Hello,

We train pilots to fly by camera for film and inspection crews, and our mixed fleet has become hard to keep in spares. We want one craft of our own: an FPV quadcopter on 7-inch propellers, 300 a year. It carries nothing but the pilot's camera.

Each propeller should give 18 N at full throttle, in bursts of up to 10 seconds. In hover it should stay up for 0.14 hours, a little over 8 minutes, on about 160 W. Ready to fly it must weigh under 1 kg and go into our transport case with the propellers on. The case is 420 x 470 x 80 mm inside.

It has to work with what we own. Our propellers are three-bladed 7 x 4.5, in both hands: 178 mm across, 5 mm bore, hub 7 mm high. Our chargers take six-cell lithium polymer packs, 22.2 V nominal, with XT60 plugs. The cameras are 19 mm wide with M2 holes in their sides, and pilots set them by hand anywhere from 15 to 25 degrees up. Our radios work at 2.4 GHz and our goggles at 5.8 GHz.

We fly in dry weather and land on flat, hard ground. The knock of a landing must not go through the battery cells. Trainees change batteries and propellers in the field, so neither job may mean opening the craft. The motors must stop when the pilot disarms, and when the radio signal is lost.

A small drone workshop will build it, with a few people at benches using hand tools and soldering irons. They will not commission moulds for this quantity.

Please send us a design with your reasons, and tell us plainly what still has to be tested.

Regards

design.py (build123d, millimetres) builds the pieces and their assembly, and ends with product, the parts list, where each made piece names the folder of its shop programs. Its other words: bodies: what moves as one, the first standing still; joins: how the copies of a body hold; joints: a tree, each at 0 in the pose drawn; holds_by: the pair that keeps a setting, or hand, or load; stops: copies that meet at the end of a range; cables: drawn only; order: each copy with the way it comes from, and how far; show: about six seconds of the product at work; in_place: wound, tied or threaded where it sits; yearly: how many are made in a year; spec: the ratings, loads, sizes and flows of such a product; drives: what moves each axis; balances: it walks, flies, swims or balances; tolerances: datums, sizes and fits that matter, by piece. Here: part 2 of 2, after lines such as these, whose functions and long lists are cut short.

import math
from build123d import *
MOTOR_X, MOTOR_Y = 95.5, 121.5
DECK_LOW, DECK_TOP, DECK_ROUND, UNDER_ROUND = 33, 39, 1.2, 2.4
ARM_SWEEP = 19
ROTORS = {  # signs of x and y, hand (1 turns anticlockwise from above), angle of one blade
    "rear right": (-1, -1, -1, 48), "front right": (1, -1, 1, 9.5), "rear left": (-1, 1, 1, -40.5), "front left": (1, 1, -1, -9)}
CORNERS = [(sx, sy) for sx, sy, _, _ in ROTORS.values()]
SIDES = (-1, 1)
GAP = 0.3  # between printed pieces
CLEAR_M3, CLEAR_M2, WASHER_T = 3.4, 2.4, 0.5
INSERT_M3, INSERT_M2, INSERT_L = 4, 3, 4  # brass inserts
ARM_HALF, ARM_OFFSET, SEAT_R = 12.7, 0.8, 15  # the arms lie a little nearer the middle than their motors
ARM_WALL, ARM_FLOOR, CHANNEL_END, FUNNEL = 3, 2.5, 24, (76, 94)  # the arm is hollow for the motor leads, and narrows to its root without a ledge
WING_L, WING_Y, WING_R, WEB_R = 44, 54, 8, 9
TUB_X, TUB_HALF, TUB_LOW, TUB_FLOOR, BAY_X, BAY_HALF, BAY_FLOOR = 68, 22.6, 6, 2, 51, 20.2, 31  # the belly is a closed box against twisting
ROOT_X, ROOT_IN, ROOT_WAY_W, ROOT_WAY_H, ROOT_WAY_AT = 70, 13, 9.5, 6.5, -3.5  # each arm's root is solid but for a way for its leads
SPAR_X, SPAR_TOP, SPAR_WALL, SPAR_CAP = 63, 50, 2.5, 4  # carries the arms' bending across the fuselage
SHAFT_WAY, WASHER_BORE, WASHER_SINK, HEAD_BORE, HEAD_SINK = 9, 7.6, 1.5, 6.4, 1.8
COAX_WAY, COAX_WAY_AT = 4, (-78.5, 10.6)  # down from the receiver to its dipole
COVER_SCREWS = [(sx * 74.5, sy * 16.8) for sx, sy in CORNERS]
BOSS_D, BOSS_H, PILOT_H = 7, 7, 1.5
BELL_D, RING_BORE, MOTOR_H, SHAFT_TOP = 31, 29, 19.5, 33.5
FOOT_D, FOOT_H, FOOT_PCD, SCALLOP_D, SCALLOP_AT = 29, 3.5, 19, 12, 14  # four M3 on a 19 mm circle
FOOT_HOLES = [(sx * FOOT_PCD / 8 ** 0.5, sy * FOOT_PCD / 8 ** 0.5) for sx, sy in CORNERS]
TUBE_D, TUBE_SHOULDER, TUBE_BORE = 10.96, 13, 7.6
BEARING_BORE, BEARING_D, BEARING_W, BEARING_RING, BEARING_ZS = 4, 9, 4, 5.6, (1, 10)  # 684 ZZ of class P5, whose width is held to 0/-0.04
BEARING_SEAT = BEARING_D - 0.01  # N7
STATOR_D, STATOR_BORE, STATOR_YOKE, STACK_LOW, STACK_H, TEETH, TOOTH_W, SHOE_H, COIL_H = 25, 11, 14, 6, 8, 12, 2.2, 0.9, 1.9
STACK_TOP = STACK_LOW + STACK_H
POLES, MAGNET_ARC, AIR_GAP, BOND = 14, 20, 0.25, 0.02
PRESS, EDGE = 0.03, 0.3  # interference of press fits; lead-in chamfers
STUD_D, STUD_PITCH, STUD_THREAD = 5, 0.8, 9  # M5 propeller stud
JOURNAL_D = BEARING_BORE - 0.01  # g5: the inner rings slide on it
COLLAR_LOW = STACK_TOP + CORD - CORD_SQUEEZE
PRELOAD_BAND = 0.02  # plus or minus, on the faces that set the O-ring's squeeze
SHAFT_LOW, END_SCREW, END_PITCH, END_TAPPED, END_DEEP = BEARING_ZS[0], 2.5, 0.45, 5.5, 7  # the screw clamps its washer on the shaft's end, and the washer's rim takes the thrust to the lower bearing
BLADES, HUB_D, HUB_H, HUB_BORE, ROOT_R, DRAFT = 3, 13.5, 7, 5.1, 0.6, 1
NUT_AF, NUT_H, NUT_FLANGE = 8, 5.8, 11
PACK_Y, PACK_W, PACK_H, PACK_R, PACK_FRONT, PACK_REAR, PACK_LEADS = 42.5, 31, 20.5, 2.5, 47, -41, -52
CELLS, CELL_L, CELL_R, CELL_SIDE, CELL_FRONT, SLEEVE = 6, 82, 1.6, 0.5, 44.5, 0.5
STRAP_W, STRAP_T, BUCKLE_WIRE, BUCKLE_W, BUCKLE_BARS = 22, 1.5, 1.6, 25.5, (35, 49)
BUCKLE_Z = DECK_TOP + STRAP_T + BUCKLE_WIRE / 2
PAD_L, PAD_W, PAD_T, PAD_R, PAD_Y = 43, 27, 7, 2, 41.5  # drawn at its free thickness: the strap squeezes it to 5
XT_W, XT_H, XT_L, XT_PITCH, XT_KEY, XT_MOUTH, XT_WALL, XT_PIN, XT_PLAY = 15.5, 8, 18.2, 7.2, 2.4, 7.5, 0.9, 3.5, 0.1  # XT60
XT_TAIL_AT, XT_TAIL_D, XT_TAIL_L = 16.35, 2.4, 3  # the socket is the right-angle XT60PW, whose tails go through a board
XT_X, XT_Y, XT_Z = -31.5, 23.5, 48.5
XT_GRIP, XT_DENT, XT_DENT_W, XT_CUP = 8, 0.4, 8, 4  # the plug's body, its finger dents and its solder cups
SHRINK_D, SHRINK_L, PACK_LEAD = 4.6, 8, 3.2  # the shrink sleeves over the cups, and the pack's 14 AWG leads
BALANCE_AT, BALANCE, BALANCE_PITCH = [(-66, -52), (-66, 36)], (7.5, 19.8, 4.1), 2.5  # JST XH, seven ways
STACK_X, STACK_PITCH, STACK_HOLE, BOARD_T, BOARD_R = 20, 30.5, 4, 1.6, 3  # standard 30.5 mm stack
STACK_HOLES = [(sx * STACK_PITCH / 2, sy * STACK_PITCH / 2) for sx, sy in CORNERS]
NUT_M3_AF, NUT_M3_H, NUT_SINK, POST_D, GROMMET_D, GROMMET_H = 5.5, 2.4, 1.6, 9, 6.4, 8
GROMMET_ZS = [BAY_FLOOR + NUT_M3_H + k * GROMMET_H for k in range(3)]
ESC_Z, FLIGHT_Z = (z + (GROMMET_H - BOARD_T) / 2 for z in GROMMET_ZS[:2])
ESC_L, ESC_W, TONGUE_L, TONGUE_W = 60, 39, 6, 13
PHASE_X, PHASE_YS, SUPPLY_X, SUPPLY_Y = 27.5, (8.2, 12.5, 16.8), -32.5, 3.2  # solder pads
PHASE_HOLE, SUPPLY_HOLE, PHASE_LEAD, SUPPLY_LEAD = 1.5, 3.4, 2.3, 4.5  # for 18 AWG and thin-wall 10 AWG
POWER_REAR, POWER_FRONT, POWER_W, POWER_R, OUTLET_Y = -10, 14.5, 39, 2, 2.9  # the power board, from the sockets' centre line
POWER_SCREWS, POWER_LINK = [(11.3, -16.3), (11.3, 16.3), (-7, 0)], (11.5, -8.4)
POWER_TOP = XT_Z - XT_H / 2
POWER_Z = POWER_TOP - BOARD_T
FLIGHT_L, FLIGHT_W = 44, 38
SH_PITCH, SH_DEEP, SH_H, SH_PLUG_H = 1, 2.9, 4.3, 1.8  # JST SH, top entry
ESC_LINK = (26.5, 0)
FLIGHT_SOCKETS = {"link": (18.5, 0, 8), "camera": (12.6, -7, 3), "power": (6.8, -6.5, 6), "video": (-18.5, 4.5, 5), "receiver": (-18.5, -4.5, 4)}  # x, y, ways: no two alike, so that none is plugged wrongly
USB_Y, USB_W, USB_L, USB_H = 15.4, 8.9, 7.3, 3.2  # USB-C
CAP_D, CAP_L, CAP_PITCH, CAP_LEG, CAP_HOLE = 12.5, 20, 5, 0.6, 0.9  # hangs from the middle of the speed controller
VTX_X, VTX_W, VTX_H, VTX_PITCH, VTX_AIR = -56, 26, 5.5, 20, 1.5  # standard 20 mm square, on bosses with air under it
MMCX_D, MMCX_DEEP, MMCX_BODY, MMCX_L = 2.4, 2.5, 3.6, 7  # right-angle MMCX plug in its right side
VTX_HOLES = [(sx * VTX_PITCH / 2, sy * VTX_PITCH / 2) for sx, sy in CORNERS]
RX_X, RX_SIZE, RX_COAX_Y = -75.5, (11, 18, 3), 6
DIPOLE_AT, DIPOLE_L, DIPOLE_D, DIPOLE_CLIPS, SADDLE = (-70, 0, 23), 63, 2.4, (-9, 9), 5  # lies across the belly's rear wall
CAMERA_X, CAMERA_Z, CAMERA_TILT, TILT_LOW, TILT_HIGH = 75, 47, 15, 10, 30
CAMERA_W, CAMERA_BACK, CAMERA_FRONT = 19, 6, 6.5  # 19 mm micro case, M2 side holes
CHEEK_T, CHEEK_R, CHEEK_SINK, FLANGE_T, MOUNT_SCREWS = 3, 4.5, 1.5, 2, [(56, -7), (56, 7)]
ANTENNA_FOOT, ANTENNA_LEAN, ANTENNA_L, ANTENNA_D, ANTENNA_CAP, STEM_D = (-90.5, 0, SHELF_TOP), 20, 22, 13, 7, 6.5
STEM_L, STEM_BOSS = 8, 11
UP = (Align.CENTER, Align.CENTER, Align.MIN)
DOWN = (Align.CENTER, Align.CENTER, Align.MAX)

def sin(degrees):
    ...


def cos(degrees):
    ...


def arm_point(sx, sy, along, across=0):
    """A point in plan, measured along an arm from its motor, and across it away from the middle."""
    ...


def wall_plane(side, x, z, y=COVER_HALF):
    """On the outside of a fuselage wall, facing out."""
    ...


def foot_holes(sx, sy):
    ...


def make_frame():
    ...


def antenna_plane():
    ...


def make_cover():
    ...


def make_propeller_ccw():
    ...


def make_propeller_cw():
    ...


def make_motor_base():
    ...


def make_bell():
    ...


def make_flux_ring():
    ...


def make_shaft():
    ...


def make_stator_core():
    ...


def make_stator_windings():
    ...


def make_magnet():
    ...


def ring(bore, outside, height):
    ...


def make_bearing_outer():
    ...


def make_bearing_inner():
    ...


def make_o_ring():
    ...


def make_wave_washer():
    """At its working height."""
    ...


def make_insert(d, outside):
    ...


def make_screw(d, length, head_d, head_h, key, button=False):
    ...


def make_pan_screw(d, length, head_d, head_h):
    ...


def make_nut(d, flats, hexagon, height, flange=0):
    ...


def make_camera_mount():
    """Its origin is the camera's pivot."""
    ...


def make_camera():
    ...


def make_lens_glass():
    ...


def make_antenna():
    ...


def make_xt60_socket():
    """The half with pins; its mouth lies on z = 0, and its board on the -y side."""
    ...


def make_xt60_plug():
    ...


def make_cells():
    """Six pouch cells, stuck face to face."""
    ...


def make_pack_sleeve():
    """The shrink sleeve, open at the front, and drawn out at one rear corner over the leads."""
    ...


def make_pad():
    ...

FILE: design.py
def make_strap():
    """Drawn on the left side: from the buckle through the inner slot, round the pack, and doubled back through the buckle."""
    inner, outer, eye = PACK_Y - PACK_W / 2, PACK_Y + PACK_W / 2, BUCKLE_WIRE / 2 + STRAP_T
    hull = [(inner, TUB_LOW + STRAP_T), (outer, TUB_LOW + STRAP_T), (outer, TUB_LOW + STRAP_T + PACK_H), (WING_Y, DECK_TOP), (inner, DECK_TOP)]
    with BuildSketch() as load:
        Polygon(*hull, align=None)
        fillet(load.vertices().group_by(Axis.Y)[0], PACK_R)
        fillet(load.vertices().sort_by_distance((WING_Y, DECK_TOP, 0))[0], DECK_ROUND / 2)
    with BuildSketch() as doubled:
        offset(load.sketch, amount=2 * STRAP_T)
        with Locations((BUCKLE_BARS[1], TUB_LOW + PACK_H / 3)):
            Rectangle(PACK_W, 2 * PACK_W, align=Align.MIN, mode=Mode.INTERSECT)
    with BuildPart() as strap:
        with BuildSketch(Plane.YZ):
            offset(load.sketch, amount=STRAP_T)
            with Locations((BUCKLE_BARS[0], DECK_TOP)):
                Rectangle(BUCKLE_BARS[1] - BUCKLE_BARS[0], 2 * eye, align=Align.MIN, mode=Mode.SUBTRACT)
            add(doubled.sketch)
            for bar, way in zip(BUCKLE_BARS, SIDES):
                with Locations((bar, BUCKLE_Z)):
                    Circle(eye - 0.05)
                end = inner + 1 if way < 0 else WING_Y
                Polygon(*[(bar, DECK_TOP + 1), (end, DECK_TOP + 1), (end, DECK_TOP + 2 * STRAP_T - 0.1), (bar, BUCKLE_Z + eye - 0.1)][::way], align=None)
                with Locations((bar, BUCKLE_Z)):
                    Circle(BUCKLE_WIRE / 2, mode=Mode.SUBTRACT)
            add(load.sketch, mode=Mode.SUBTRACT)
        extrude(amount=STRAP_W / 2, both=True)
    return strap.part


def make_buckle():
    with BuildPart() as buckle:
        with BuildSketch(Plane((0, sum(BUCKLE_BARS) / 2, BUCKLE_Z)), mode=Mode.PRIVATE) as loop:
            RectangleRounded(BUCKLE_W, BUCKLE_BARS[1] - BUCKLE_BARS[0], 1.1 * BUCKLE_WIRE)
        with BuildSketch(Plane.YZ):
            with Locations((BUCKLE_BARS[0], BUCKLE_Z)):
                Circle(BUCKLE_WIRE / 2)
        sweep(path=loop.sketch.wire())
    return buckle.part


def stack_board(length, width, tongue=False):
    with BuildPart() as board:
        with BuildSketch() as plan:
            RectangleRounded(length, width, BOARD_R)
            if tongue:
                with Locations((-length / 2, 0)):
                    Rectangle(2 * TONGUE_L, TONGUE_W)
                fillet(plan.vertices().filter_by(lambda v: abs(abs(v.Y) - TONGUE_W / 2) < 0.01), 1)
            with Locations(*STACK_HOLES):
                Circle(STACK_HOLE / 2, mode=Mode.SUBTRACT)
        extrude(amount=BOARD_T)
    return board.part


def make_speed_controller():
    with BuildPart() as board:
        add(stack_board(ESC_L, ESC_W, tongue=True))
        for x, y, hole in ((SUPPLY_X, SUPPLY_Y, SUPPLY_HOLE), (0, CAP_PITCH / 2, CAP_HOLE)):
            with Locations(*[(x, side * y, BOARD_T) for side in SIDES]):
                Hole(hole / 2)
        with Locations(*[(sx * PHASE_X, sy * y, BOARD_T) for sx, sy in CORNERS for y in PHASE_YS]):
            Hole(PHASE_HOLE / 2)
    return board.part


def power_plate():
    with BuildPart() as board:
        with BuildSketch():
            with Locations((POWER_REAR, 0)):
                RectangleRounded(POWER_FRONT - POWER_REAR, POWER_W, POWER_R, align=(Align.MIN, Align.CENTER))
            with Locations(*POWER_SCREWS):
                Circle(CLEAR_M2 / 2, mode=Mode.SUBTRACT)
        extrude(amount=BOARD_T)
    return board.part


def make_power_board():
    with BuildPart() as board:
        add(power_plate())
        with Locations(*[(0, side * OUTLET_Y, BOARD_T) for side in SIDES]):
            Hole(SUPPLY_HOLE / 2)
        with Locations(*[(sx * XT_PITCH / 2, sy * (XT_Y - XT_TAIL_AT), BOARD_T) for sx, sy in CORNERS]):
            Hole((XT_TAIL_D + GAP) / 2)
    return board.part


def make_flight_board():
    return stack_board(FLIGHT_L, FLIGHT_W)


def make_grommet():
    with BuildPart() as grommet:
        add(ring(3, GROMMET_D, GROMMET_H))
        chamfer(grommet.edges().filter_by(GeomType.CIRCLE).group_by(SortBy.RADIUS)[-1], 0.6)
        with Locations((0, 0, (GROMMET_H - BOARD_T) / 2)):
            add(ring(STACK_HOLE, 2 * GROMMET_D, BOARD_T), mode=Mode.SUBTRACT)
    return grommet.part


def make_sh_socket(ways):
    with BuildPart() as socket:
        Box(SH_DEEP, (ways + 2) * SH_PITCH, SH_H, align=UP)
        with Locations((0.2, 0, 1)):  # off centre, which keys the plug
            Box(SH_DEEP - 1.2, (ways + 0.8) * SH_PITCH, SH_H, align=UP, mode=Mode.SUBTRACT)
    return socket.part


def make_sh_plug(ways):
    with BuildPart() as plug:
        with Locations((0.2, 0, 1.1)):
            Box(SH_DEEP - 1.2 + PRESS, (ways + 0.8) * SH_PITCH + PRESS, SH_H - 1.1, align=UP)
        with Locations((0, 0, SH_H)):
            Box(SH_DEEP, (ways + 2) * SH_PITCH, SH_PLUG_H, align=UP)
    return plug.part


def make_usb_socket():
    with BuildPart() as socket:
        with BuildSketch(Plane.XZ.offset(USB_L / 2)):
            with Locations((0, USB_H / 2)):
                RectangleRounded(USB_W, USB_H, 1.2)
        extrude(amount=-USB_L)
        with BuildSketch(Plane.XZ.offset(-USB_L / 2)):
            with Locations((0, USB_H / 2)):
                RectangleRounded(USB_W - 0.6, USB_H - 0.6, 1)
                Rectangle(6.7, 0.7, mode=Mode.SUBTRACT)
        extrude(amount=USB_L - 1, mode=Mode.SUBTRACT)
    return socket.part


def make_capacitor():
    """Hangs by its legs from z = 0."""
    with BuildPart() as capacitor:
        Cylinder(CAP_D / 2, CAP_L, align=DOWN)
        fillet(capacitor.edges().filter_by(GeomType.CIRCLE), 0.8)
        with Locations(*[(0, side * CAP_PITCH / 2, 0) for side in SIDES]):
            Cylinder(CAP_LEG / 2, BOARD_T + 1, align=UP)
    return capacitor.part


def make_transmitter():
    with BuildPart() as case:
        with BuildSketch():
            RectangleRounded(VTX_W, VTX_W, INSERT_M2)
        extrude(amount=VTX_H)
        with Locations((0, 0, VTX_H)):
            with GridLocations(0, 2.4, 1, 5):
                Box(VTX_W, 1.2, 1.5, align=DOWN, mode=Mode.SUBTRACT)  # cooling fins
        with Locations(*[(x, y, FLANGE_T) for x, y in VTX_HOLES]):
            Box(VTX_W - VTX_PITCH, VTX_W - VTX_PITCH, VTX_H, align=UP, mode=Mode.SUBTRACT)
            Hole(1.1)
        with Locations(Plane((0, -VTX_W / 2, VTX_H / 2), z_dir=(0, -1, 0))):
            Hole(MMCX_D / 2, MMCX_DEEP)
    return case.part


def make_mmcx_plug():
    """Its nose points to +y, and its lead leaves to +x."""
    with BuildPart() as plug:
        Box(MMCX_BODY, MMCX_BODY, MMCX_BODY, align=(Align.CENTER, Align.MAX, Align.CENTER))
        with BuildSketch(Plane.XZ):
            Circle((MMCX_D + PRESS) / 2)
        extrude(amount=GAP - MMCX_DEEP)
        with BuildSketch(Plane.YZ):
            with Locations((-MMCX_BODY / 2, 0)):
                Circle(MMCX_D / 2)
        extrude(amount=MMCX_L)
    return plug.part


def make_receiver():
    with BuildPart() as receiver:
        Box(*RX_SIZE[:2], RX_SIZE[2] / 2, align=UP)
        with Locations((0, -2, 0)):
            Box(5, 5, RX_SIZE[2], align=UP)  # radio chip
        with Locations((0, RX_COAX_Y, 0)):
            Cylinder(1, RX_SIZE[2], align=UP)  # U.FL socket
    return receiver.part


def make_dipole():
    with BuildPart() as dipole:
        Cylinder(DIPOLE_D / 2, DIPOLE_L, rotation=(90, 0, 0))
        Cylinder(DIPOLE_D * 0.8, 8, rotation=(90, 0, 0))
    return dipole.part


def make_balance_plug():
    with BuildPart() as plug:
        Box(*BALANCE, align=UP)
        with Locations(*[(0, side * BALANCE[1] / 3, BALANCE[2]) for side in SIDES]):
            Box(BALANCE[0], 0.8, 0.8, align=UP)  # keys
    return plug.part


# ---- Places
OVER = Rot(180, 0, 0)
MOTORS = [Location((sx * MOTOR_X, sy * MOTOR_Y, DECK_TOP), (0, 0, -sy * (90 + sx * ARM_SWEEP))) for sx, sy in CORNERS]  # +x along the arm
SPINNERS = [Location((sx * MOTOR_X, sy * MOTOR_Y, DECK_TOP), (0, 0, angle)) for sx, sy, _, angle in ROTORS.values()]
HANDED = {hand: [k for k, rotor in enumerate(ROTORS.values()) if rotor[2] == hand] for hand in SIDES}
FEET = [Pos(x, y, DECK_LOW + WASHER_SINK) * OVER for sx, sy in CORNERS for x, y in foot_holes(sx, sy)]
POSTS = [Pos(STACK_X + x, y, 0) for x, y in STACK_HOLES]
CAMERA = Location((CAMERA_X, 0, CAMERA_Z), (0, -CAMERA_TILT, 0))
PIVOTS = [CAMERA * Rot(-90 * side, 0, 0) * Pos(0, 0, CAMERA_W / 2 + CHEEK_T - CHEEK_SINK) for side in SIDES]
M2_SEATS = [(x, y, SPAR_TOP, FLANGE_T) for x, y in MOUNT_SCREWS + [(VTX_X + x, y) for x, y in VTX_HOLES]] + [(XT_X + x, y, POWER_Z, BOARD_T) for x, y in POWER_SCREWS]  # with what each screw clamps
XT_PLACES = [wall_plane(side, XT_X, XT_Z, XT_Y).location for side in SIDES]
MMCX_AT = (VTX_X, -VTX_W / 2, SPAR_TOP + VTX_H / 2)
SH_PLACES = {name: (STACK_X + x, y, FLIGHT_Z + BOARD_T) for name, (x, y, _) in FLIGHT_SOCKETS.items()} | {
    "controller": (STACK_X + ESC_LINK[0], ESC_LINK[1], ESC_Z + BOARD_T), "switches": (XT_X + POWER_LINK[0], POWER_LINK[1], POWER_TOP)}

if __name__ == "__main__":
    frame, cover, camera_mount, pad = make_frame(), make_cover(), make_camera_mount(), make_pad()
    base, bell, flux_ring, shaft = make_motor_base(), make_bell(), make_flux_ring(), make_shaft()
    core, windings, magnet = make_stator_core(), make_stator_windings(), make_magnet()
    outer_ring, inner_ring, o_ring = make_bearing_outer(), make_bearing_inner(), make_o_ring()
    propeller_cw, propeller_ccw, propeller_nut = make_propeller_cw(), make_propeller_ccw(), make_nut(STUD_D, NUT_AF, 4.2, NUT_H, NUT_FLANGE)
    speed_controller, flight_board, power_board, grommet, capacitor = make_speed_controller(), make_flight_board(), make_power_board(), make_grommet(), make_capacitor()
    camera, lens_glass, antenna, transmitter, receiver, dipole = make_camera(), make_lens_glass(), make_antenna(), make_transmitter(), make_receiver(), make_dipole()
    xt60_socket, xt60_plug, usb_socket, balance_plug, mmcx_plug = make_xt60_socket(), make_xt60_plug(), make_usb_socket(), make_balance_plug(), make_mmcx_plug()
    socket_8, socket_6, socket_5, socket_4, socket_3 = make_sh_socket(8), make_sh_socket(6), make_sh_socket(5), make_sh_socket(4), make_sh_socket(3)
    plug_8, plug_6, plug_5, plug_4, plug_3 = make_sh_plug(8), make_sh_plug(6), make_sh_plug(5), make_sh_plug(4), make_sh_plug(3)
    cells, pack_sleeve, strap, buckle = make_cells(), make_pack_sleeve(), make_strap(), make_buckle()
    shrink_sleeve = ring(XT_PIN - PRESS, SHRINK_D, SHRINK_L)
    screw_m3x8, screw_m3x25 = make_screw(3, 8, 5.7, 1.65, 2, True), make_screw(3, 25, 5.7, 1.65, 2, True)
    shaft_screw, screw_m2x5, screw_m2x6 = make_screw(END_SCREW, 5, 4.7, 1.4, 1.5, True), make_pan_screw(2, 5, 4, 1.6), make_screw(2, 6, 3.8, 2, 1.5)
    washer_m3, shaft_washer, wave_washer = ring(3.2, 7, WASHER_T), ring(2.7, 6, WASHER_T), make_wave_washer()
    insert_m3, insert_m2 = make_insert(3, INSERT_M3), make_insert(2, INSERT_M2)
    nut_m3, lock_nut_m3 = make_nut(3, NUT_M3_AF, NUT_M3_H, NUT_M3_H), make_nut(3, NUT_M3_AF, NUT_M3_H, 4)
    assembly = Compound(children=[
        Location((0, 0, 0)) * frame,  # Frame-1
        Location((0, 0, 0)) * cover,  # Cover-1
        *[Pos(x, y, DECK_TOP - PILOT_H) * OVER * insert_m3 for x, y in COVER_SCREWS],  # Insert M3
        *[Pos(x, y, DECK_LOW + HEAD_SINK) * OVER * screw_m3x8 for x, y in COVER_SCREWS],  # Cover screw
        *[place * base for place in MOTORS],  # Motor base
        *[place * core for place in MOTORS],  # Stator core
        *[place * windings for place in MOTORS],  # Stator windings
        *[place * Pos(0, 0, z) * outer_ring for place in MOTORS for z in BEARING_ZS],  # Bearing outer ring
        *[place * Pos(0, 0, z) * inner_ring for place in SPINNERS for z in BEARING_ZS],  # Bearing inner ring
        *[place * bell for place in SPINNERS],  # Rotor bell
        *[place * flux_ring for place in SPINNERS],  # Flux ring
        *[place * Rot(0, 0, k * 360 / POLES) * magnet for place in SPINNERS for k in range(POLES)],  # Rotor magnet
        *[place * shaft for place in SPINNERS],  # Rotor shaft
        *[place * Pos(0, 0, (STACK_TOP + COLLAR_LOW) / 2) * o_ring for place in SPINNERS],  # Preload ring
        *[place * Pos(0, 0, SHAFT_LOW) * OVER * shaft_washer for place in SPINNERS],  # Shaft washer
        *[place * Pos(0, 0, SHAFT_LOW - WASHER_T) * OVER * shaft_screw for place in SPINNERS],  # Shaft screw
        *[place * washer_m3 for place in FEET],  # Motor washer
        *[place * Pos(0, 0, WASHER_T) * screw_m3x8 for place in FEET],  # Motor screw
        *[SPINNERS[k] * Pos(0, 0, MOTOR_H) * propeller_cw for k in HANDED[-1]],  # Propeller CW
        *[SPINNERS[k] * Pos(0, 0, MOTOR_H) * propeller_ccw for k in HANDED[1]],  # Propeller CCW
        *[place * Pos(0, 0, MOTOR_H + HUB_H) * propeller_nut for place in SPINNERS],  # Propeller nut
        *[place * Pos(0, 0, BAY_FLOOR - TUB_FLOOR) * OVER * screw_m3x25 for place in POSTS],  # Stack screw
        *[place * Pos(0, 0, BAY_FLOOR) * nut_m3 for place in POSTS],  # Stack nut
        *[place * Pos(0, 0, z) * grommet for z in GROMMET_ZS[:2] for place in POSTS],  # Grommet
        *[place * Pos(0, 0, GROMMET_ZS[2]) * lock_nut_m3 for place in POSTS],  # Stack lock nut
        Location((STACK_X, 0, ESC_Z)) * speed_controller,  # Speed controller board-1
        Location((STACK_X, 0, FLIGHT_Z)) * flight_board,  # Flight board-1
        Location((XT_X, 0, POWER_Z)) * power_board,  # Power board-1
        Location((STACK_X, USB_Y, FLIGHT_Z + BOARD_T)) * usb_socket,  # USB socket-1
        *[Location(SH_PLACES[name]) * socket_8 for name in ("controller", "link")],  # Link socket
        *[Location(SH_PLACES[name]) * plug_8 for name in ("controller", "link")],  # Link plug
        *[Location(SH_PLACES[name]) * socket_6 for name in ("switches", "power")],  # Monitor socket
        *[Location(SH_PLACES[name]) * plug_6 for name in ("switches", "power")],  # Monitor plug
        Location(SH_PLACES["video"]) * socket_5,  # Video socket-1
        Location(SH_PLACES["video"]) * plug_5,  # Video plug-1
        Location(SH_PLACES["receiver"]) * socket_4,  # Receiver socket-1
        Location(SH_PLACES["receiver"]) * plug_4,  # Receiver plug-1
        Location(SH_PLACES["camera"]) * socket_3,  # Camera socket-1
        Location(SH_PLACES["camera"]) * plug_3,  # Camera plug-1
        Location((STACK_X, 0, ESC_Z)) * capacitor,  # Capacitor-1
        Location((VTX_X, 0, SPAR_TOP)) * transmitter,  # Video transmitter-1
        antenna_plane().location * antenna,  # Video antenna-1
        Location(MMCX_AT) * mmcx_plug,  # Antenna plug-1
        Location((RX_X, 0, DECK_LOW + ARM_FLOOR)) * receiver,  # Receiver-1
        Location(DIPOLE_AT) * dipole,  # Receiver antenna-1
        Location((CAMERA_X, 0, CAMERA_Z)) * camera_mount,  # Camera mount-1
        CAMERA * camera,  # Camera-1
        CAMERA * lens_glass,  # Camera lens-1
        *[place * wave_washer for place in PIVOTS],  # Camera wave washer
        *[place * Pos(0, 0, WASHER_T) * screw_m2x5 for place in PIVOTS],  # Camera screw
        *[Pos(x, y, z) * insert_m2 for x, y, z, _ in M2_SEATS],  # Insert M2
        *[Pos(x, y, z + clamped) * screw_m2x6 for x, y, z, clamped in M2_SEATS],  # Equipment screw
        *[place * xt60_socket for place in XT_PLACES],  # Power socket
        *[place * xt60_plug for place in XT_PLACES],  # Battery plug
        *[place * Pos(-XT_PITCH / 2, 0, XT_GRIP) * shrink_sleeve for place in XT_PLACES],  # Plus sleeve
        *[place * Pos(XT_PITCH / 2, 0, XT_GRIP) * shrink_sleeve for place in XT_PLACES],  # Minus sleeve
        *[Pos(0, side * PACK_Y, TUB_LOW + STRAP_T) * pack_sleeve for side in SIDES],  # Battery sleeve
        *[Pos(0, side * PACK_Y, TUB_LOW + STRAP_T) * cells for side in SIDES],  # Battery cells
        *[Pos(x, y, TUB_LOW) * balance_plug for x, y in BALANCE_AT],  # Balance plug
        *[Pos(0, side * PAD_Y, DECK_LOW - PAD_T) * pad for side in SIDES],  # Battery pad
        *[Rot(0, 0, 90 - 90 * side) * strap for side in SIDES],  # Battery strap
        *[Rot(0, 0, 90 - 90 * side) * buckle for side in SIDES],  # Strap buckle
    ])


def copies(name, *numbers):
    return [f"{name}-{n}" for n in numbers]


def lead(d, finish, points, start, end, first="frame"):
    """A cable through points; it leaves and arrives along the given directions, and between them follows its neighbours."""
    points = [Vector(p) for p in points]
    ways = [Vector(start), *((b - a).normalized() * (c - b).length + (c - b).normalized() * (b - a).length for a, b, c in zip(points, points[1:], points[2:])), Vector(end)]
    return {"d": d, "finish": finish, "through": [[first if k == 0 else "frame", [round(v, 2) for v in p], [round(v, 3) for v in way.normalized()]] for k, (p, way) in enumerate(zip(points, ways))]}


def phase_lead(sx, sy, k):
    """One of a motor's three leads, from its winding through the arm to its pad; the rear ones pass under the power board."""
    pitch, pad = PHASE_LEAD + 0.1, solder_pad(sx * PHASE_X, sy * PHASE_YS[2 - k], PHASE_LEAD / 2)
    across, lane, z = pitch * (k - 1), sy * (12 - pitch * k), pad[2]
    points = [(*arm_point(sx, sy, along, across + shift), DECK_TOP + rise) for along, shift, rise in ((9.5, ARM_OFFSET, 4.1), (15, ARM_OFFSET, 2), (26, ARM_OFFSET, 2), (60, -1, 0.5))]
    points += [(*arm_point(sx, sy, along, across + ROOT_WAY_AT + 0.8), z) for along in (FUNNEL[1], 106 + k)]
    if sx < 0:
        points += [(-43, lane, z), (-18, lane, z)]
    return lead(PHASE_LEAD, BLACK, [*points, pad], (-sx * sin(ARM_SWEEP), -sy * cos(ARM_SWEEP), -0.8), (-1, -0.3 * sy * k, 0) if sx > 0 else (1, sy * (0.8 - 0.3 * k), 0))


def pack_lead(side, x, finish, points, end):
    """From a cup of a battery plug, through its shrink sleeve and round to its pack."""
    return lead(PACK_LEAD, finish, [(x, side * (XT_Y + XT_GRIP + out), XT_Z) for out in (XT_CUP, SHRINK_L)] + points, (0, side, 0), end)


def ribbon(finishes, points, *ends):
    """Thin wires side by side, at the pitch of their plug."""
    return [lead(0.7, finish, [(x, y + (k - (len(finishes) - 1) / 2) * SH_PITCH, z) for x, y, z in points], *ends) for k, finish in enumerate(finishes)]


def plug_top(name):
    x, y, z = SH_PLACES[name]
    return (x, y, z + SH_H + SH_PLUG_H)


def solder_pad(x, y, z=0):
    """On the speed controller."""
    return (STACK_X + x, y, ESC_Z + BOARD_T + z)


RED, BLACK, WHITE, YELLOW = "#d8301f plastic", "black rubber", "white plastic", "yellow plastic"
XT_REAR, XT_FRONT = XT_X - XT_PITCH / 2, XT_X + XT_PITCH / 2
PIECES = {
    "Frame": {"folder": "frame", "material": "PA12", "finish": "#b4b7bd plastic"},
    "Cover": {"folder": "cover", "material": "PA12", "finish": "#b4b7bd plastic"},
    "Camera mount": {"folder": "camera_mount", "material": "PA12", "finish": "black plastic"},
    "Motor base": {"folder": "motor_base", "material": "aluminium 7075-T6", "finish": "black anodised",
                   "threads": [{"male": False, "d": 3, "pitch": 0.5, "from": [x, y, 0], "to": [x, y, FOOT_H]} for x, y in FOOT_HOLES]},
    "Rotor bell": {"folder": "rotor_bell", "material": "aluminium 7075-T6", "finish": "black anodised"},
    "Flux ring": {"folder": "flux_ring", "material": "mild steel S235", "finish": "blackened steel"},
    "Rotor shaft": {"folder": "rotor_shaft", "material": "stainless steel 420", "finish": "stainless steel",
                    "threads": [{"male": True, "d": STUD_D, "pitch": STUD_PITCH, "from": [0, 0, SHAFT_TOP], "to": [0, 0, SHAFT_TOP - STUD_THREAD]},
                                {"male": False, "d": END_SCREW, "pitch": END_PITCH, "from": [0, 0, SHAFT_LOW], "to": [0, 0, SHAFT_LOW + END_TAPPED]}]},
    "Speed controller board": {"folder": "speed_controller", "material": "FR4", "finish": "black plastic"},
    "Flight board": {"folder": "flight_board", "material": "FR4", "finish": "black plastic"},
    "Power board": {"folder": "power_board", "material": "FR4", "finish": "black plastic"},
    "Battery pad": {"folder": "battery_pad", "material": "foam", "finish": "black foam"},
    **{f"Propeller {hand}": {"bought": f"propeller 7 x 4.5 x 3, {hand}, 5 mm bore, balanced", "material": "PC", "finish": "#45423a plastic", "grams": 5.7} for hand in ("CW", "CCW")},
    "Stator core": {"bought": "wound stator 2508 for a brushless outrunner motor, 12 teeth, 1300 KV, 25.2 V, 40 A", "material": "electrical steel", "finish": "dark grey paint", "grams": 13},
    "Stator windings": {"bought": "wound stator 2508 for a brushless outrunner motor, 12 teeth, 1300 KV, 25.2 V, 40 A", "material": "copper", "finish": "copper", "grams": 10},
    "Rotor magnet": {"bought": "arc magnet N52SH, 20 degrees, 8 x 1.7, for a brushless motor rotor", "material": "neodymium", "finish": "nickel", "grams": 0.5},
    "Bearing outer ring": {"bought": "BEARING 684"},
    "Bearing inner ring": {"bought": "BEARING 684"},
    "Preload ring": {"bought": "ORING 4x1"},
    "Shaft washer": {"bought": "ISO7089 M2.5", "finish": "brass"},
    "Shaft screw": {"bought": "ISO7380 M2.5x5"},
    "Motor washer": {"bought": "ISO7089 M3"},
    "Motor screw": {"bought": "ISO7380 M3x8"},
    "Cover screw": {"bought": "ISO7380 M3x8"},
    "Stack screw": {"bought": "ISO7380 M3x25"},
    "Stack nut": {"bought": "ISO4032 M3"},
    "Stack lock nut": {"bought": "ISO10511 M3"},
    "Camera screw": {"bought": "ISO7045 M2x5"},
    "Camera wave washer": {"bought": "wave spring washer 2.2 x 5 x 0.15, for 2 mm shaft, 20 N", "material": "spring steel", "finish": "blackened steel", "grams": 0.02, "flexible": True},
    "Equipment screw": {"bought": "ISO4762 M2x6"},
    "Insert M3": {"bought": "INSERT M3x4"},
    "Insert M2": {"bought": "INSERT M2x4"},
    "Propeller nut": {"bought": "flanged nylon-insert lock nut M5, low", "material": "steel", "finish": "blackened steel", "grams": 1.8,
                      "threads": [{"male": False, "d": STUD_D, "pitch": STUD_PITCH, "from": [0, 0, 0], "to": [0, 0, NUT_H]}]},
    "Grommet": {"bought": "silicone damping grommet M3 x 8 for a 4 mm hole", "material": "silicone", "finish": "black rubber", "grams": 0.2},
    "Capacitor": {"bought": "electrolytic capacitor 1000 uF 35 V, low ESR, 12.5 x 20", "material": "aluminium", "finish": "#20242c plastic", "grams": 4},
    "USB socket": {"bought": "USB-C receptacle, 16 pins", "material": "stainless steel", "finish": "nickel", "grams": 0.8},
    **{f"{name} {part}": {"bought": f"JST SH {part}, {ways} ways", "material": "PA6", "finish": "#efe6cf plastic", "grams": 0.03 * ways}
       for name, ways in (("Link", 8), ("Monitor", 6), ("Video", 5), ("Receiver", 4), ("Camera", 3)) for part in ("socket", "plug")},
    "Video transmitter": {"bought": "5.8 GHz video transmitter in a finned case, MMCX socket, 9 V 3 W", "material": "aluminium", "finish": "black anodised", "grams": 9},
    "Video antenna": {"bought": "5.8 GHz circular stub antenna with coaxial lead", "material": "PC", "finish": "black plastic", "grams": 4},
    "Antenna plug": {"bought": "MMCX plug, right-angle, for 1.13 mm coaxial lead", "material": "brass", "finish": "gold", "grams": 0.6},
    "Receiver": {"bought": "2.4 GHz radio control receiver, 5 V 0.3 W", "material": "FR4", "finish": "black plastic", "grams": 1.5},
    "Receiver antenna": {"bought": "2.4 GHz dipole antenna with coaxial lead", "material": "PVC", "finish": "black plastic", "grams": 1.5},
    "Camera": {"bought": "FPV micro camera 19 mm, M12 lens, 5 V 0.6 W", "material": "ABS", "finish": "black plastic", "grams": 8.5,
               "threads": [{"male": False, "d": 2, "pitch": 0.4, "from": [0, side * CAMERA_W / 2, 0], "to": [0, side * (CAMERA_W / 2 - INSERT_L), 0]} for side in SIDES]},
    "Camera lens": {"bought": "FPV micro camera 19 mm, M12 lens, 5 V 0.6 W", "material": "glass", "finish": "#2a3020 plastic", "grams": 0.5},
    "Power socket": {"bought": "XT60PW connector, male, right-angle for a board, 60 A", "material": "PA6", "finish": "#f0a030 plastic", "grams": 3.5},
    "Battery plug": {"bought": "XT60 connector, female, 60 A", "material": "PA6", "finish": "#f0a030 plastic", "grams": 3.5},
    **{f"{pole} sleeve": {"bought": "heat-shrink tube 6 mm, 8 long", "material": "PVC", "finish": finish, "grams": 0.05} for pole, finish in (("Plus", RED), ("Minus", "black plastic"))},
    "Battery sleeve": {"bought": "lithium polymer battery pack 6S, 22.2 V, 650 mAh, 95 C, 190 C in bursts, with balance lead", "material": "PVC", "finish": "#f8c410 plastic", "grams": 16},
    "Battery cells": {"bought": "lithium polymer battery pack 6S, 22.2 V, 650 mAh, 95 C, 190 C in bursts, with balance lead", "material": "lithium polymer", "finish": "grey plastic", "grams": 101},
    "Balance plug": {"bought": "JST XH plug, 7 ways", "material": "PA6", "finish": "white plastic", "grams": 0.8},
    "Battery strap": {"bought": "hook-and-loop battery strap 22 x 200 with steel buckle", "material": "fabric", "finish": "black fabric", "grams": 4},
    "Strap buckle": {"bought": "hook-and-loop battery strap 22 x 200 with steel buckle", "material": "stainless steel", "finish": "chrome", "grams": 1.2},
}
PROPELLERS = {k: f"Propeller {'CCW' if hand > 0 else 'CW'}-{n}" for hand in SIDES for n, k in enumerate(HANDED[hand], 1)}
NUMBERED = list(enumerate(ROTORS, 1))
POWER_FITTINGS = ["Power socket-1", "Power socket-2", "Monitor socket-1"]
FLIGHT_FITTINGS = ["Link socket-2", "Monitor socket-2", "Video socket-1", "Receiver socket-1", "Camera socket-1", "USB socket-1"]
SIGNAL_PLUGS = ["Link plug-1", "Link plug-2", "Monitor plug-1", "Monitor plug-2", "Video plug-1", "Receiver plug-1", "Camera plug-1"]
THRUST = 18  # newtons from each propeller at full throttle
FOUR, TOP, BELOW = (1, 2, 3, 4), [0, 0, 1], [0, 0, -1]


def magnets(n):
    return copies("Rotor magnet", *range(POLES * (n - 1) + 1, POLES * n + 1))


def put(names, way=None, travel=30):
    return {"put": names, "from": way, "travel": travel} if way else {"put": names}


def motor_steps(n):
    return [
        # Each magnet goes into its notch of the comb. Once the glue has cured, the rotor is balanced in two planes to G6.3 (0.05 g mm), with putty in the ring's skirt and under the bell's rim
        {"group": f"rotor {n}", "steps": [
            put([f"Rotor bell-{n}"]), put([f"Rotor shaft-{n}"], BELOW), put([f"Flux ring-{n}"], BELOW), put(magnets(n), BELOW), put([f"Preload ring-{n}"], BELOW)]},
        {"group": f"motor {n}", "steps": [
            put([f"Motor base-{n}"]),
            put([f"Bearing outer ring-{2 * n - 1}", f"Bearing inner ring-{2 * n - 1}"], BELOW),
            put([f"Bearing outer ring-{2 * n}", f"Bearing inner ring-{2 * n}"], TOP),
            put([f"Stator core-{n}", f"Stator windings-{n}"], TOP),
            put([f"@rotor {n}"], TOP), put([f"Shaft washer-{n}"], BELOW), put([f"Shaft screw-{n}"], BELOW)]},
        put([f"@motor {n}"], TOP)]


# Supply rails
#   22.2 V (25.2 V full): two 6S packs in parallel. Each feeds the power board through its own XT60 and its own switch, and carries half of the current: 40 A at the drives' rated torque, and up to 60 A, the firmware's limit,
#     for 10 s. Thin-wall 10 AWG leads on to the speed controller, whose planes carry the capacitor and two suppressors. The packs have no fuse or protection board, as is usual on such craft
#   pack switches: held off while the craft is disarmed, so that their diodes keep one pack from charging the other; the flight board reads each pack's voltage, arms only if both are there and
#     within 0.3 V, and warns of low voltage. The packs are charged off the craft
#   10 V 0.1 A and 3.3 V 0.1 A: regulators on the speed controller, for its gate drivers and processors
#   9 V 0.5 A: flight board, for the video transmitter; the processor cuts it after a minute on the ground, where no air moves.  5 V 0.5 A: flight board, for camera and receiver
#   3.3 V 0.2 A: flight board, for its processor and sensors; USB feeds this rail alone, for setting up
# Drives and sensors
#   each motor: its own channel of the speed controller (six 40 V transistors, 40 A for 10 s), three 18 AWG leads through its arm; it is slowed electrically, and has no brake or encoder
#   speed controller: eight-way link to the flight board (supply through a 1.5 A fuse, ground, current, four throttle signals, one spare)
#   power board: six-way monitor lead to the flight board (3.3 V, ground, hold, right pack, left pack, one spare)
#   camera: three-way lead (5 V, ground, video).  Video transmitter: five-way lead (9 V, ground, video, control, ground), coaxial lead with an MMCX plug to the stub antenna
#   receiver: four-way lead (5 V, ground, two serial lines), coaxial lead to the dipole
#   stop: the radio's arming switch and loss of signal stop the motors; pulling the battery plugs opens the supply
product = {
    "name": "FPV quadcopter, 7 inch",
    "yearly": 300,
    "balances": True,
    "pieces": PIECES,

    "bodies": {
        "frame": ["Frame-1"],
        **{f"{name} rotor": [f"{piece}-{n}" for piece in ("Rotor shaft", "Rotor bell", "Flux ring", "Preload ring", "Shaft washer", "Shaft screw", "Propeller nut")]
           + copies("Bearing inner ring", 2 * n - 1, 2 * n) + magnets(n) + [PROPELLERS[n - 1]] for n, name in NUMBERED},
        "camera": ["Camera-1", "Camera lens-1", *copies("Camera screw", 1, 2), *copies("Camera wave washer", 1, 2)]},
    "joins": [
        *[join for n in FOUR for join in (
            [f"Stator core-{n}", f"Motor base-{n}", "glue"], [f"Rotor shaft-{n}", f"Rotor bell-{n}", "press"], [f"Flux ring-{n}", f"Rotor bell-{n}", "glue"],
            *[[name, f"Flux ring-{n}", "glue"] for name in magnets(n)],
            # A light N7 fit, set with retaining compound
            *[[name, f"Motor base-{n}", "press"] for name in copies("Bearing outer ring", 2 * n - 1, 2 * n)])],
        # The knurled inserts are melted in
        *[[name, "Cover-1", "press"] for name in copies("Insert M3", *FOUR)],
        *[[name, "Frame-1", "press"] for name in copies("Insert M2", *range(1, len(M2_SEATS) + 1))],
        # Both antennas are set in silicone, which peels off when one is changed
        ["Video antenna-1", "Cover-1", "glue"], ["Receiver antenna-1", "Frame-1", "glue"],
        # The receiver is held by foam tape and the pads by their own adhesive; both peel off
        *[[name, "Frame-1", "glue"] for name in ("Receiver-1", "Battery pad-1", "Battery pad-2")],
        # A plastic-safe thread lock that a screwdriver undoes; the motor, cover, stack and equipment screws have it too
        *[[f"Shaft screw-{n}", f"Rotor shaft-{n}", "glue"] for n in FOUR], *[[name, "Camera-1", "glue"] for name in copies("Camera screw", 1, 2)],
        *[[name, "Speed controller board-1", "solder"] for name in ("Link socket-1", "Capacitor-1")],
        *[[name, "Power board-1", "solder"] for name in POWER_FITTINGS],
        *[[name, "Flight board-1", "solder"] for name in FLIGHT_FITTINGS],
        # Plugs hold by their sprung contacts and friction ribs
        *[[name, name.replace("plug", "socket"), "press"] for name in SIGNAL_PLUGS],
        *[[f"Battery plug-{n}", f"Power socket-{n}", "press"] for n in (1, 2)], ["Antenna plug-1", "Video transmitter-1", "press"],
        # The sleeves are shrunk on
        *[[f"{pole} sleeve-{n}", f"Battery plug-{n}", "press"] for n in (1, 2) for pole in ("Plus", "Minus")],
        # Each strap is pulled tight through its buckle and closes by hook and loop
        *[[f"Battery strap-{n}", name, "tie"] for n in (1, 2) for name in (f"Battery sleeve-{n}", "Frame-1")]],
    "joints": [
        *[{"name": name, "type": "hinge", "on": "frame", "moves": f"{name} rotor", "at": [sx * MOTOR_X, sy * MOTOR_Y, DECK_TOP + STACK_LOW], "axis": [0, 0, hand]} for name, (sx, sy, hand, _) in ROTORS.items()],
        {"name": "camera tilt", "type": "hinge", "on": "frame", "moves": "camera", "at": [CAMERA_X, 0, CAMERA_Z], "axis": [0, -1, 0],
         "range": [TILT_LOW - CAMERA_TILT, TILT_HIGH - CAMERA_TILT], "holds_by": ["Camera-1", "Camera mount-1"]}],
    "stops": [{"joint": "camera tilt", "at": tilt - CAMERA_TILT, "between": ["Camera-1", "Camera mount-1"]} for tilt in (TILT_LOW, TILT_HIGH)],
    # 1300 rpm a volt at 22.2 V, unloaded; 7.3 mN m an ampere at 20 A and 40 A. One magnet is named for the rotor's fourteen
    "drives": [{"joint": name, "by": [f"Stator core-{n}", magnets(n)[0]], "rated": 0.15, "peak": 0.29, "speed": 1300 * 22.2 * 6, "brake": False} for n, name in NUMBERED],
    "tolerances": {  # the base's two bearing shoulders, and the shaft's end from its collar
        "Motor base": {"features": [{"at": [(TUBE_BORE + BEARING_SEAT) / 4, 0, z], "place": PRELOAD_BAND} for z in (BEARING_ZS[0] + BEARING_W, BEARING_ZS[1])]},
        "Rotor shaft": {"features": [{"at": [(END_SCREW + JOURNAL_D) / 4 - EDGE / 2, 0, SHAFT_LOW], "place": PRELOAD_BAND}]}},
    "cables": [
        *[phase_lead(sx, sy, k) for sx, sy in CORNERS for k in range(3)],
        # Packs to their plugs, and balance leads
        pack_lead(-1, XT_REAR, RED, [(-42, -52, 43.5), (-53, -60, 33), (-61.5, -59.5, 22.5), (-58.5, -54, 13), (-47, -50.5, 11)], (1, 0.1, 0.1)),
        pack_lead(-1, XT_FRONT, BLACK, [(-34, -55, 44), (-48, -67, 37), (-57.5, -68, 27), (-57, -61, 17.5), (-48.5, -55, 14.5)], (1, 0.4, 0)),
        pack_lead(1, XT_FRONT, RED, [(-34, 50.5, 44), (-46, 59.5, 30), (-56, 56, 17), (-56.5, 42, 13), (-46.5, 34, 14)], (1, -0.4, 0.1)),
        pack_lead(1, XT_REAR, BLACK, [(-41, 49.5, 43.5), (-53, 57, 30), (-64, 52, 19), (-61, 37.5, 16), (-48, 30, 19)], (1, -0.2, 0)),
        *[lead(1.2, RED if k == CELLS else BLACK, [(-44.5 - 0.6 * k, side * PACK_Y - 2 - 1.3 * k, TUB_LOW + 2.5), (x + BALANCE[0] / 2, y + (CELLS / 2 - k) * BALANCE_PITCH, TUB_LOW + 2)], (-1, 0, -0.3), (-1, 0, 0))
          for side, (x, y) in zip(SIDES, BALANCE_AT) for k in range(CELLS + 1)],
        # From under the power board to the speed controller
        *[lead(SUPPLY_LEAD, colour, [(XT_X, side * OUTLET_Y, POWER_Z - SUPPLY_LEAD / 2), solder_pad(SUPPLY_X, side * SUPPLY_Y, SUPPLY_LEAD / 2)], (1, 0, 0), (1, 0, 0)) for side, colour in zip(SIDES, (BLACK, RED))],
        # Signal leads
        *ribbon([WHITE] * 5 + [YELLOW, BLACK, RED], [plug_top("controller"), (46.5, 0, 52), (42.5, 0, 56.3), plug_top("link")], TOP, BELOW),
        *ribbon([WHITE] * 3 + [YELLOW, BLACK, RED], [plug_top("switches"), (-14, -9.5, 56.3), (4, -10, 56.8), (21, -7.5, 57.3), plug_top("power")], TOP, BELOW),
        *ribbon([YELLOW, BLACK, RED], [tuple((CAMERA * Pos(-CAMERA_BACK, 0, 0)).position), (62, -1.5, 43.5), (52, -7, 43.5), (45.5, -8.5, 49), (37, -7.5, 56.5), plug_top("camera")], (-cos(CAMERA_TILT), 0, -sin(CAMERA_TILT)), BELOW, "camera"),
        *ribbon([RED, BLACK, YELLOW, WHITE, BLACK], [(VTX_X + VTX_W / 2, 4, SPAR_TOP + 3), (-30, 4.5, 55), (-4, 4.5, 57), plug_top("video")], (1, 0, 0.1), BELOW),
        *ribbon([RED, BLACK, YELLOW, WHITE], [(RX_X + 3.5, -1, DECK_LOW + ARM_FLOOR + 1.5), (-68, -1, 41), (-61, -1, 43), (-51, -1.5, 44), (-42.5, -2, 47.7), (-35, -2, 50), (-14, -3, 53.5), (-3.5, -4.5, 56.5), plug_top("receiver")], (0.2, 0, 1), BELOW),
        # The video antenna's lead lies in a loop under the roof, so that the cover can be laid beside the frame before its plug is pulled
        lead(1.1, BLACK, [(antenna_plane().location * Pos(0, 0, -STEM_L)).position, (-82, 0, 41.5), (-76, 6, 48), (-66, 16.3, 52.5), (-44, 17, 56), (-22, 16, 59), (-11, 6, 60), (-11, -6, 60), (-22, -16, 59), (-38, -16, 55.5),
                          (VTX_X + MMCX_L, MMCX_AT[1] - MMCX_BODY / 2, MMCX_AT[2])], (sin(ANTENNA_LEAN), 0, -cos(ANTENNA_LEAN)), (-1, 0, 0)),
        lead(1.1, BLACK, [(RX_X, RX_COAX_Y, DECK_LOW + ARM_FLOOR + RX_SIZE[2]), (-70.5, 4.5, 43.5), (-74.5, 8, 48), (*COAX_WAY_AT, 41.5), (*COAX_WAY_AT, DECK_LOW), (-79, 5, 25), (DIPOLE_AT[0] - 0.8 * DIPOLE_D, *DIPOLE_AT[1:])], (1, -0.3, 0.5), (1, 0, 0))],
    "order": [
        put(["Frame-1"]), put(copies("Insert M2", *range(1, len(M2_SEATS) + 1)), TOP),
        *[step for n in FOUR for step in motor_steps(n)],
        put(copies("Motor washer", *range(1, len(FEET) + 1)), BELOW), put(copies("Motor screw", *range(1, len(FEET) + 1)), BELOW),
        put(copies("Stack screw", *FOUR), BELOW), put(copies("Stack nut", *FOUR), TOP),
        # Sockets, capacitor and the two supply leads are soldered on the bench, and both boards go in together; the motors' leads are then soldered on from above
        {"group": "speed controller", "steps": [put(["Speed controller board-1"]), put(["Link socket-1"], TOP), put(["Capacitor-1"], BELOW), put(copies("Grommet", *FOUR), TOP)]},
        {"group": "power board", "steps": [put(["Power board-1"]), put(POWER_FITTINGS, TOP)]},
        put(["@speed controller", "@power board"], TOP, 40),
        {"group": "flight board", "steps": [put(["Flight board-1"]), put(FLIGHT_FITTINGS, TOP), put(copies("Grommet", 5, 6, 7, 8), TOP)]},
        put(["@flight board"], TOP), put(copies("Stack lock nut", *FOUR), TOP),
        put(["Receiver-1", "Video transmitter-1"], TOP), put(["Receiver antenna-1"], [-1, 0, 0]),
        {"group": "camera", "steps": [put(["Camera mount-1"]), put(["Camera-1", "Camera lens-1"], [1, 0, 0]),
                                      *[put([f"Camera {piece}-{n}"], [0, side, 0]) for n, side in enumerate(SIDES, 1) for piece in ("wave washer", "screw")]]},
        put(["@camera"], TOP), put(copies("Equipment screw", *range(1, len(M2_SEATS) + 1)), TOP),
        put(SIGNAL_PLUGS, TOP),
        {"group": "cover", "steps": [put(["Cover-1"]), put(copies("Insert M3", *FOUR), BELOW), put(["Video antenna-1"], [-sin(ANTENNA_LEAN), 0, cos(ANTENNA_LEAN)])]},
        put(["Antenna plug-1"], [0, -1, 0], 10), put(["@cover"], TOP, 40), put(copies("Cover screw", *FOUR), BELOW),
        put(copies("Battery pad", 1, 2), BELOW),
        # Each pack comes with both its plugs on their leads, and they go on with it
        *[step for n, side in enumerate(SIDES, 1) for step in (
            put([f"Battery sleeve-{n}", f"Battery cells-{n}"], BELOW),
            {"put": [f"Battery strap-{n}", f"Strap buckle-{n}"], "in_place": "threaded"},
            {"group": f"plug {n}", "steps": [put([f"Battery plug-{n}"]), put([f"Plus sleeve-{n}", f"Minus sleeve-{n}"], [0, side, 0])]},
            put([f"Balance plug-{n}"], BELOW), put([f"@plug {n}"], [0, side, 0], 12))],
        put(list(PROPELLERS.values()), TOP), put(copies("Propeller nut", *FOUR), TOP)],
    "show": [
        {"move": {"camera tilt": TILT_HIGH - CAMERA_TILT}, "seconds": 0.8},
        {"move": {name: 360 for name in ROTORS}, "seconds": 1.5},
        {"move": {name: 2880 for name in ROTORS}, "seconds": 3.5, "steady": True},
        {"move": {"camera tilt": 0}, "seconds": 0.6}],
    "spec": {"grams": 900, "volts": 22.2, "watts": 160, "run_hours": 0.14,
             "loads": [{"on": f"Motor base-{n}", "newtons": THRUST, "way": TOP} for n in FOUR]},
}
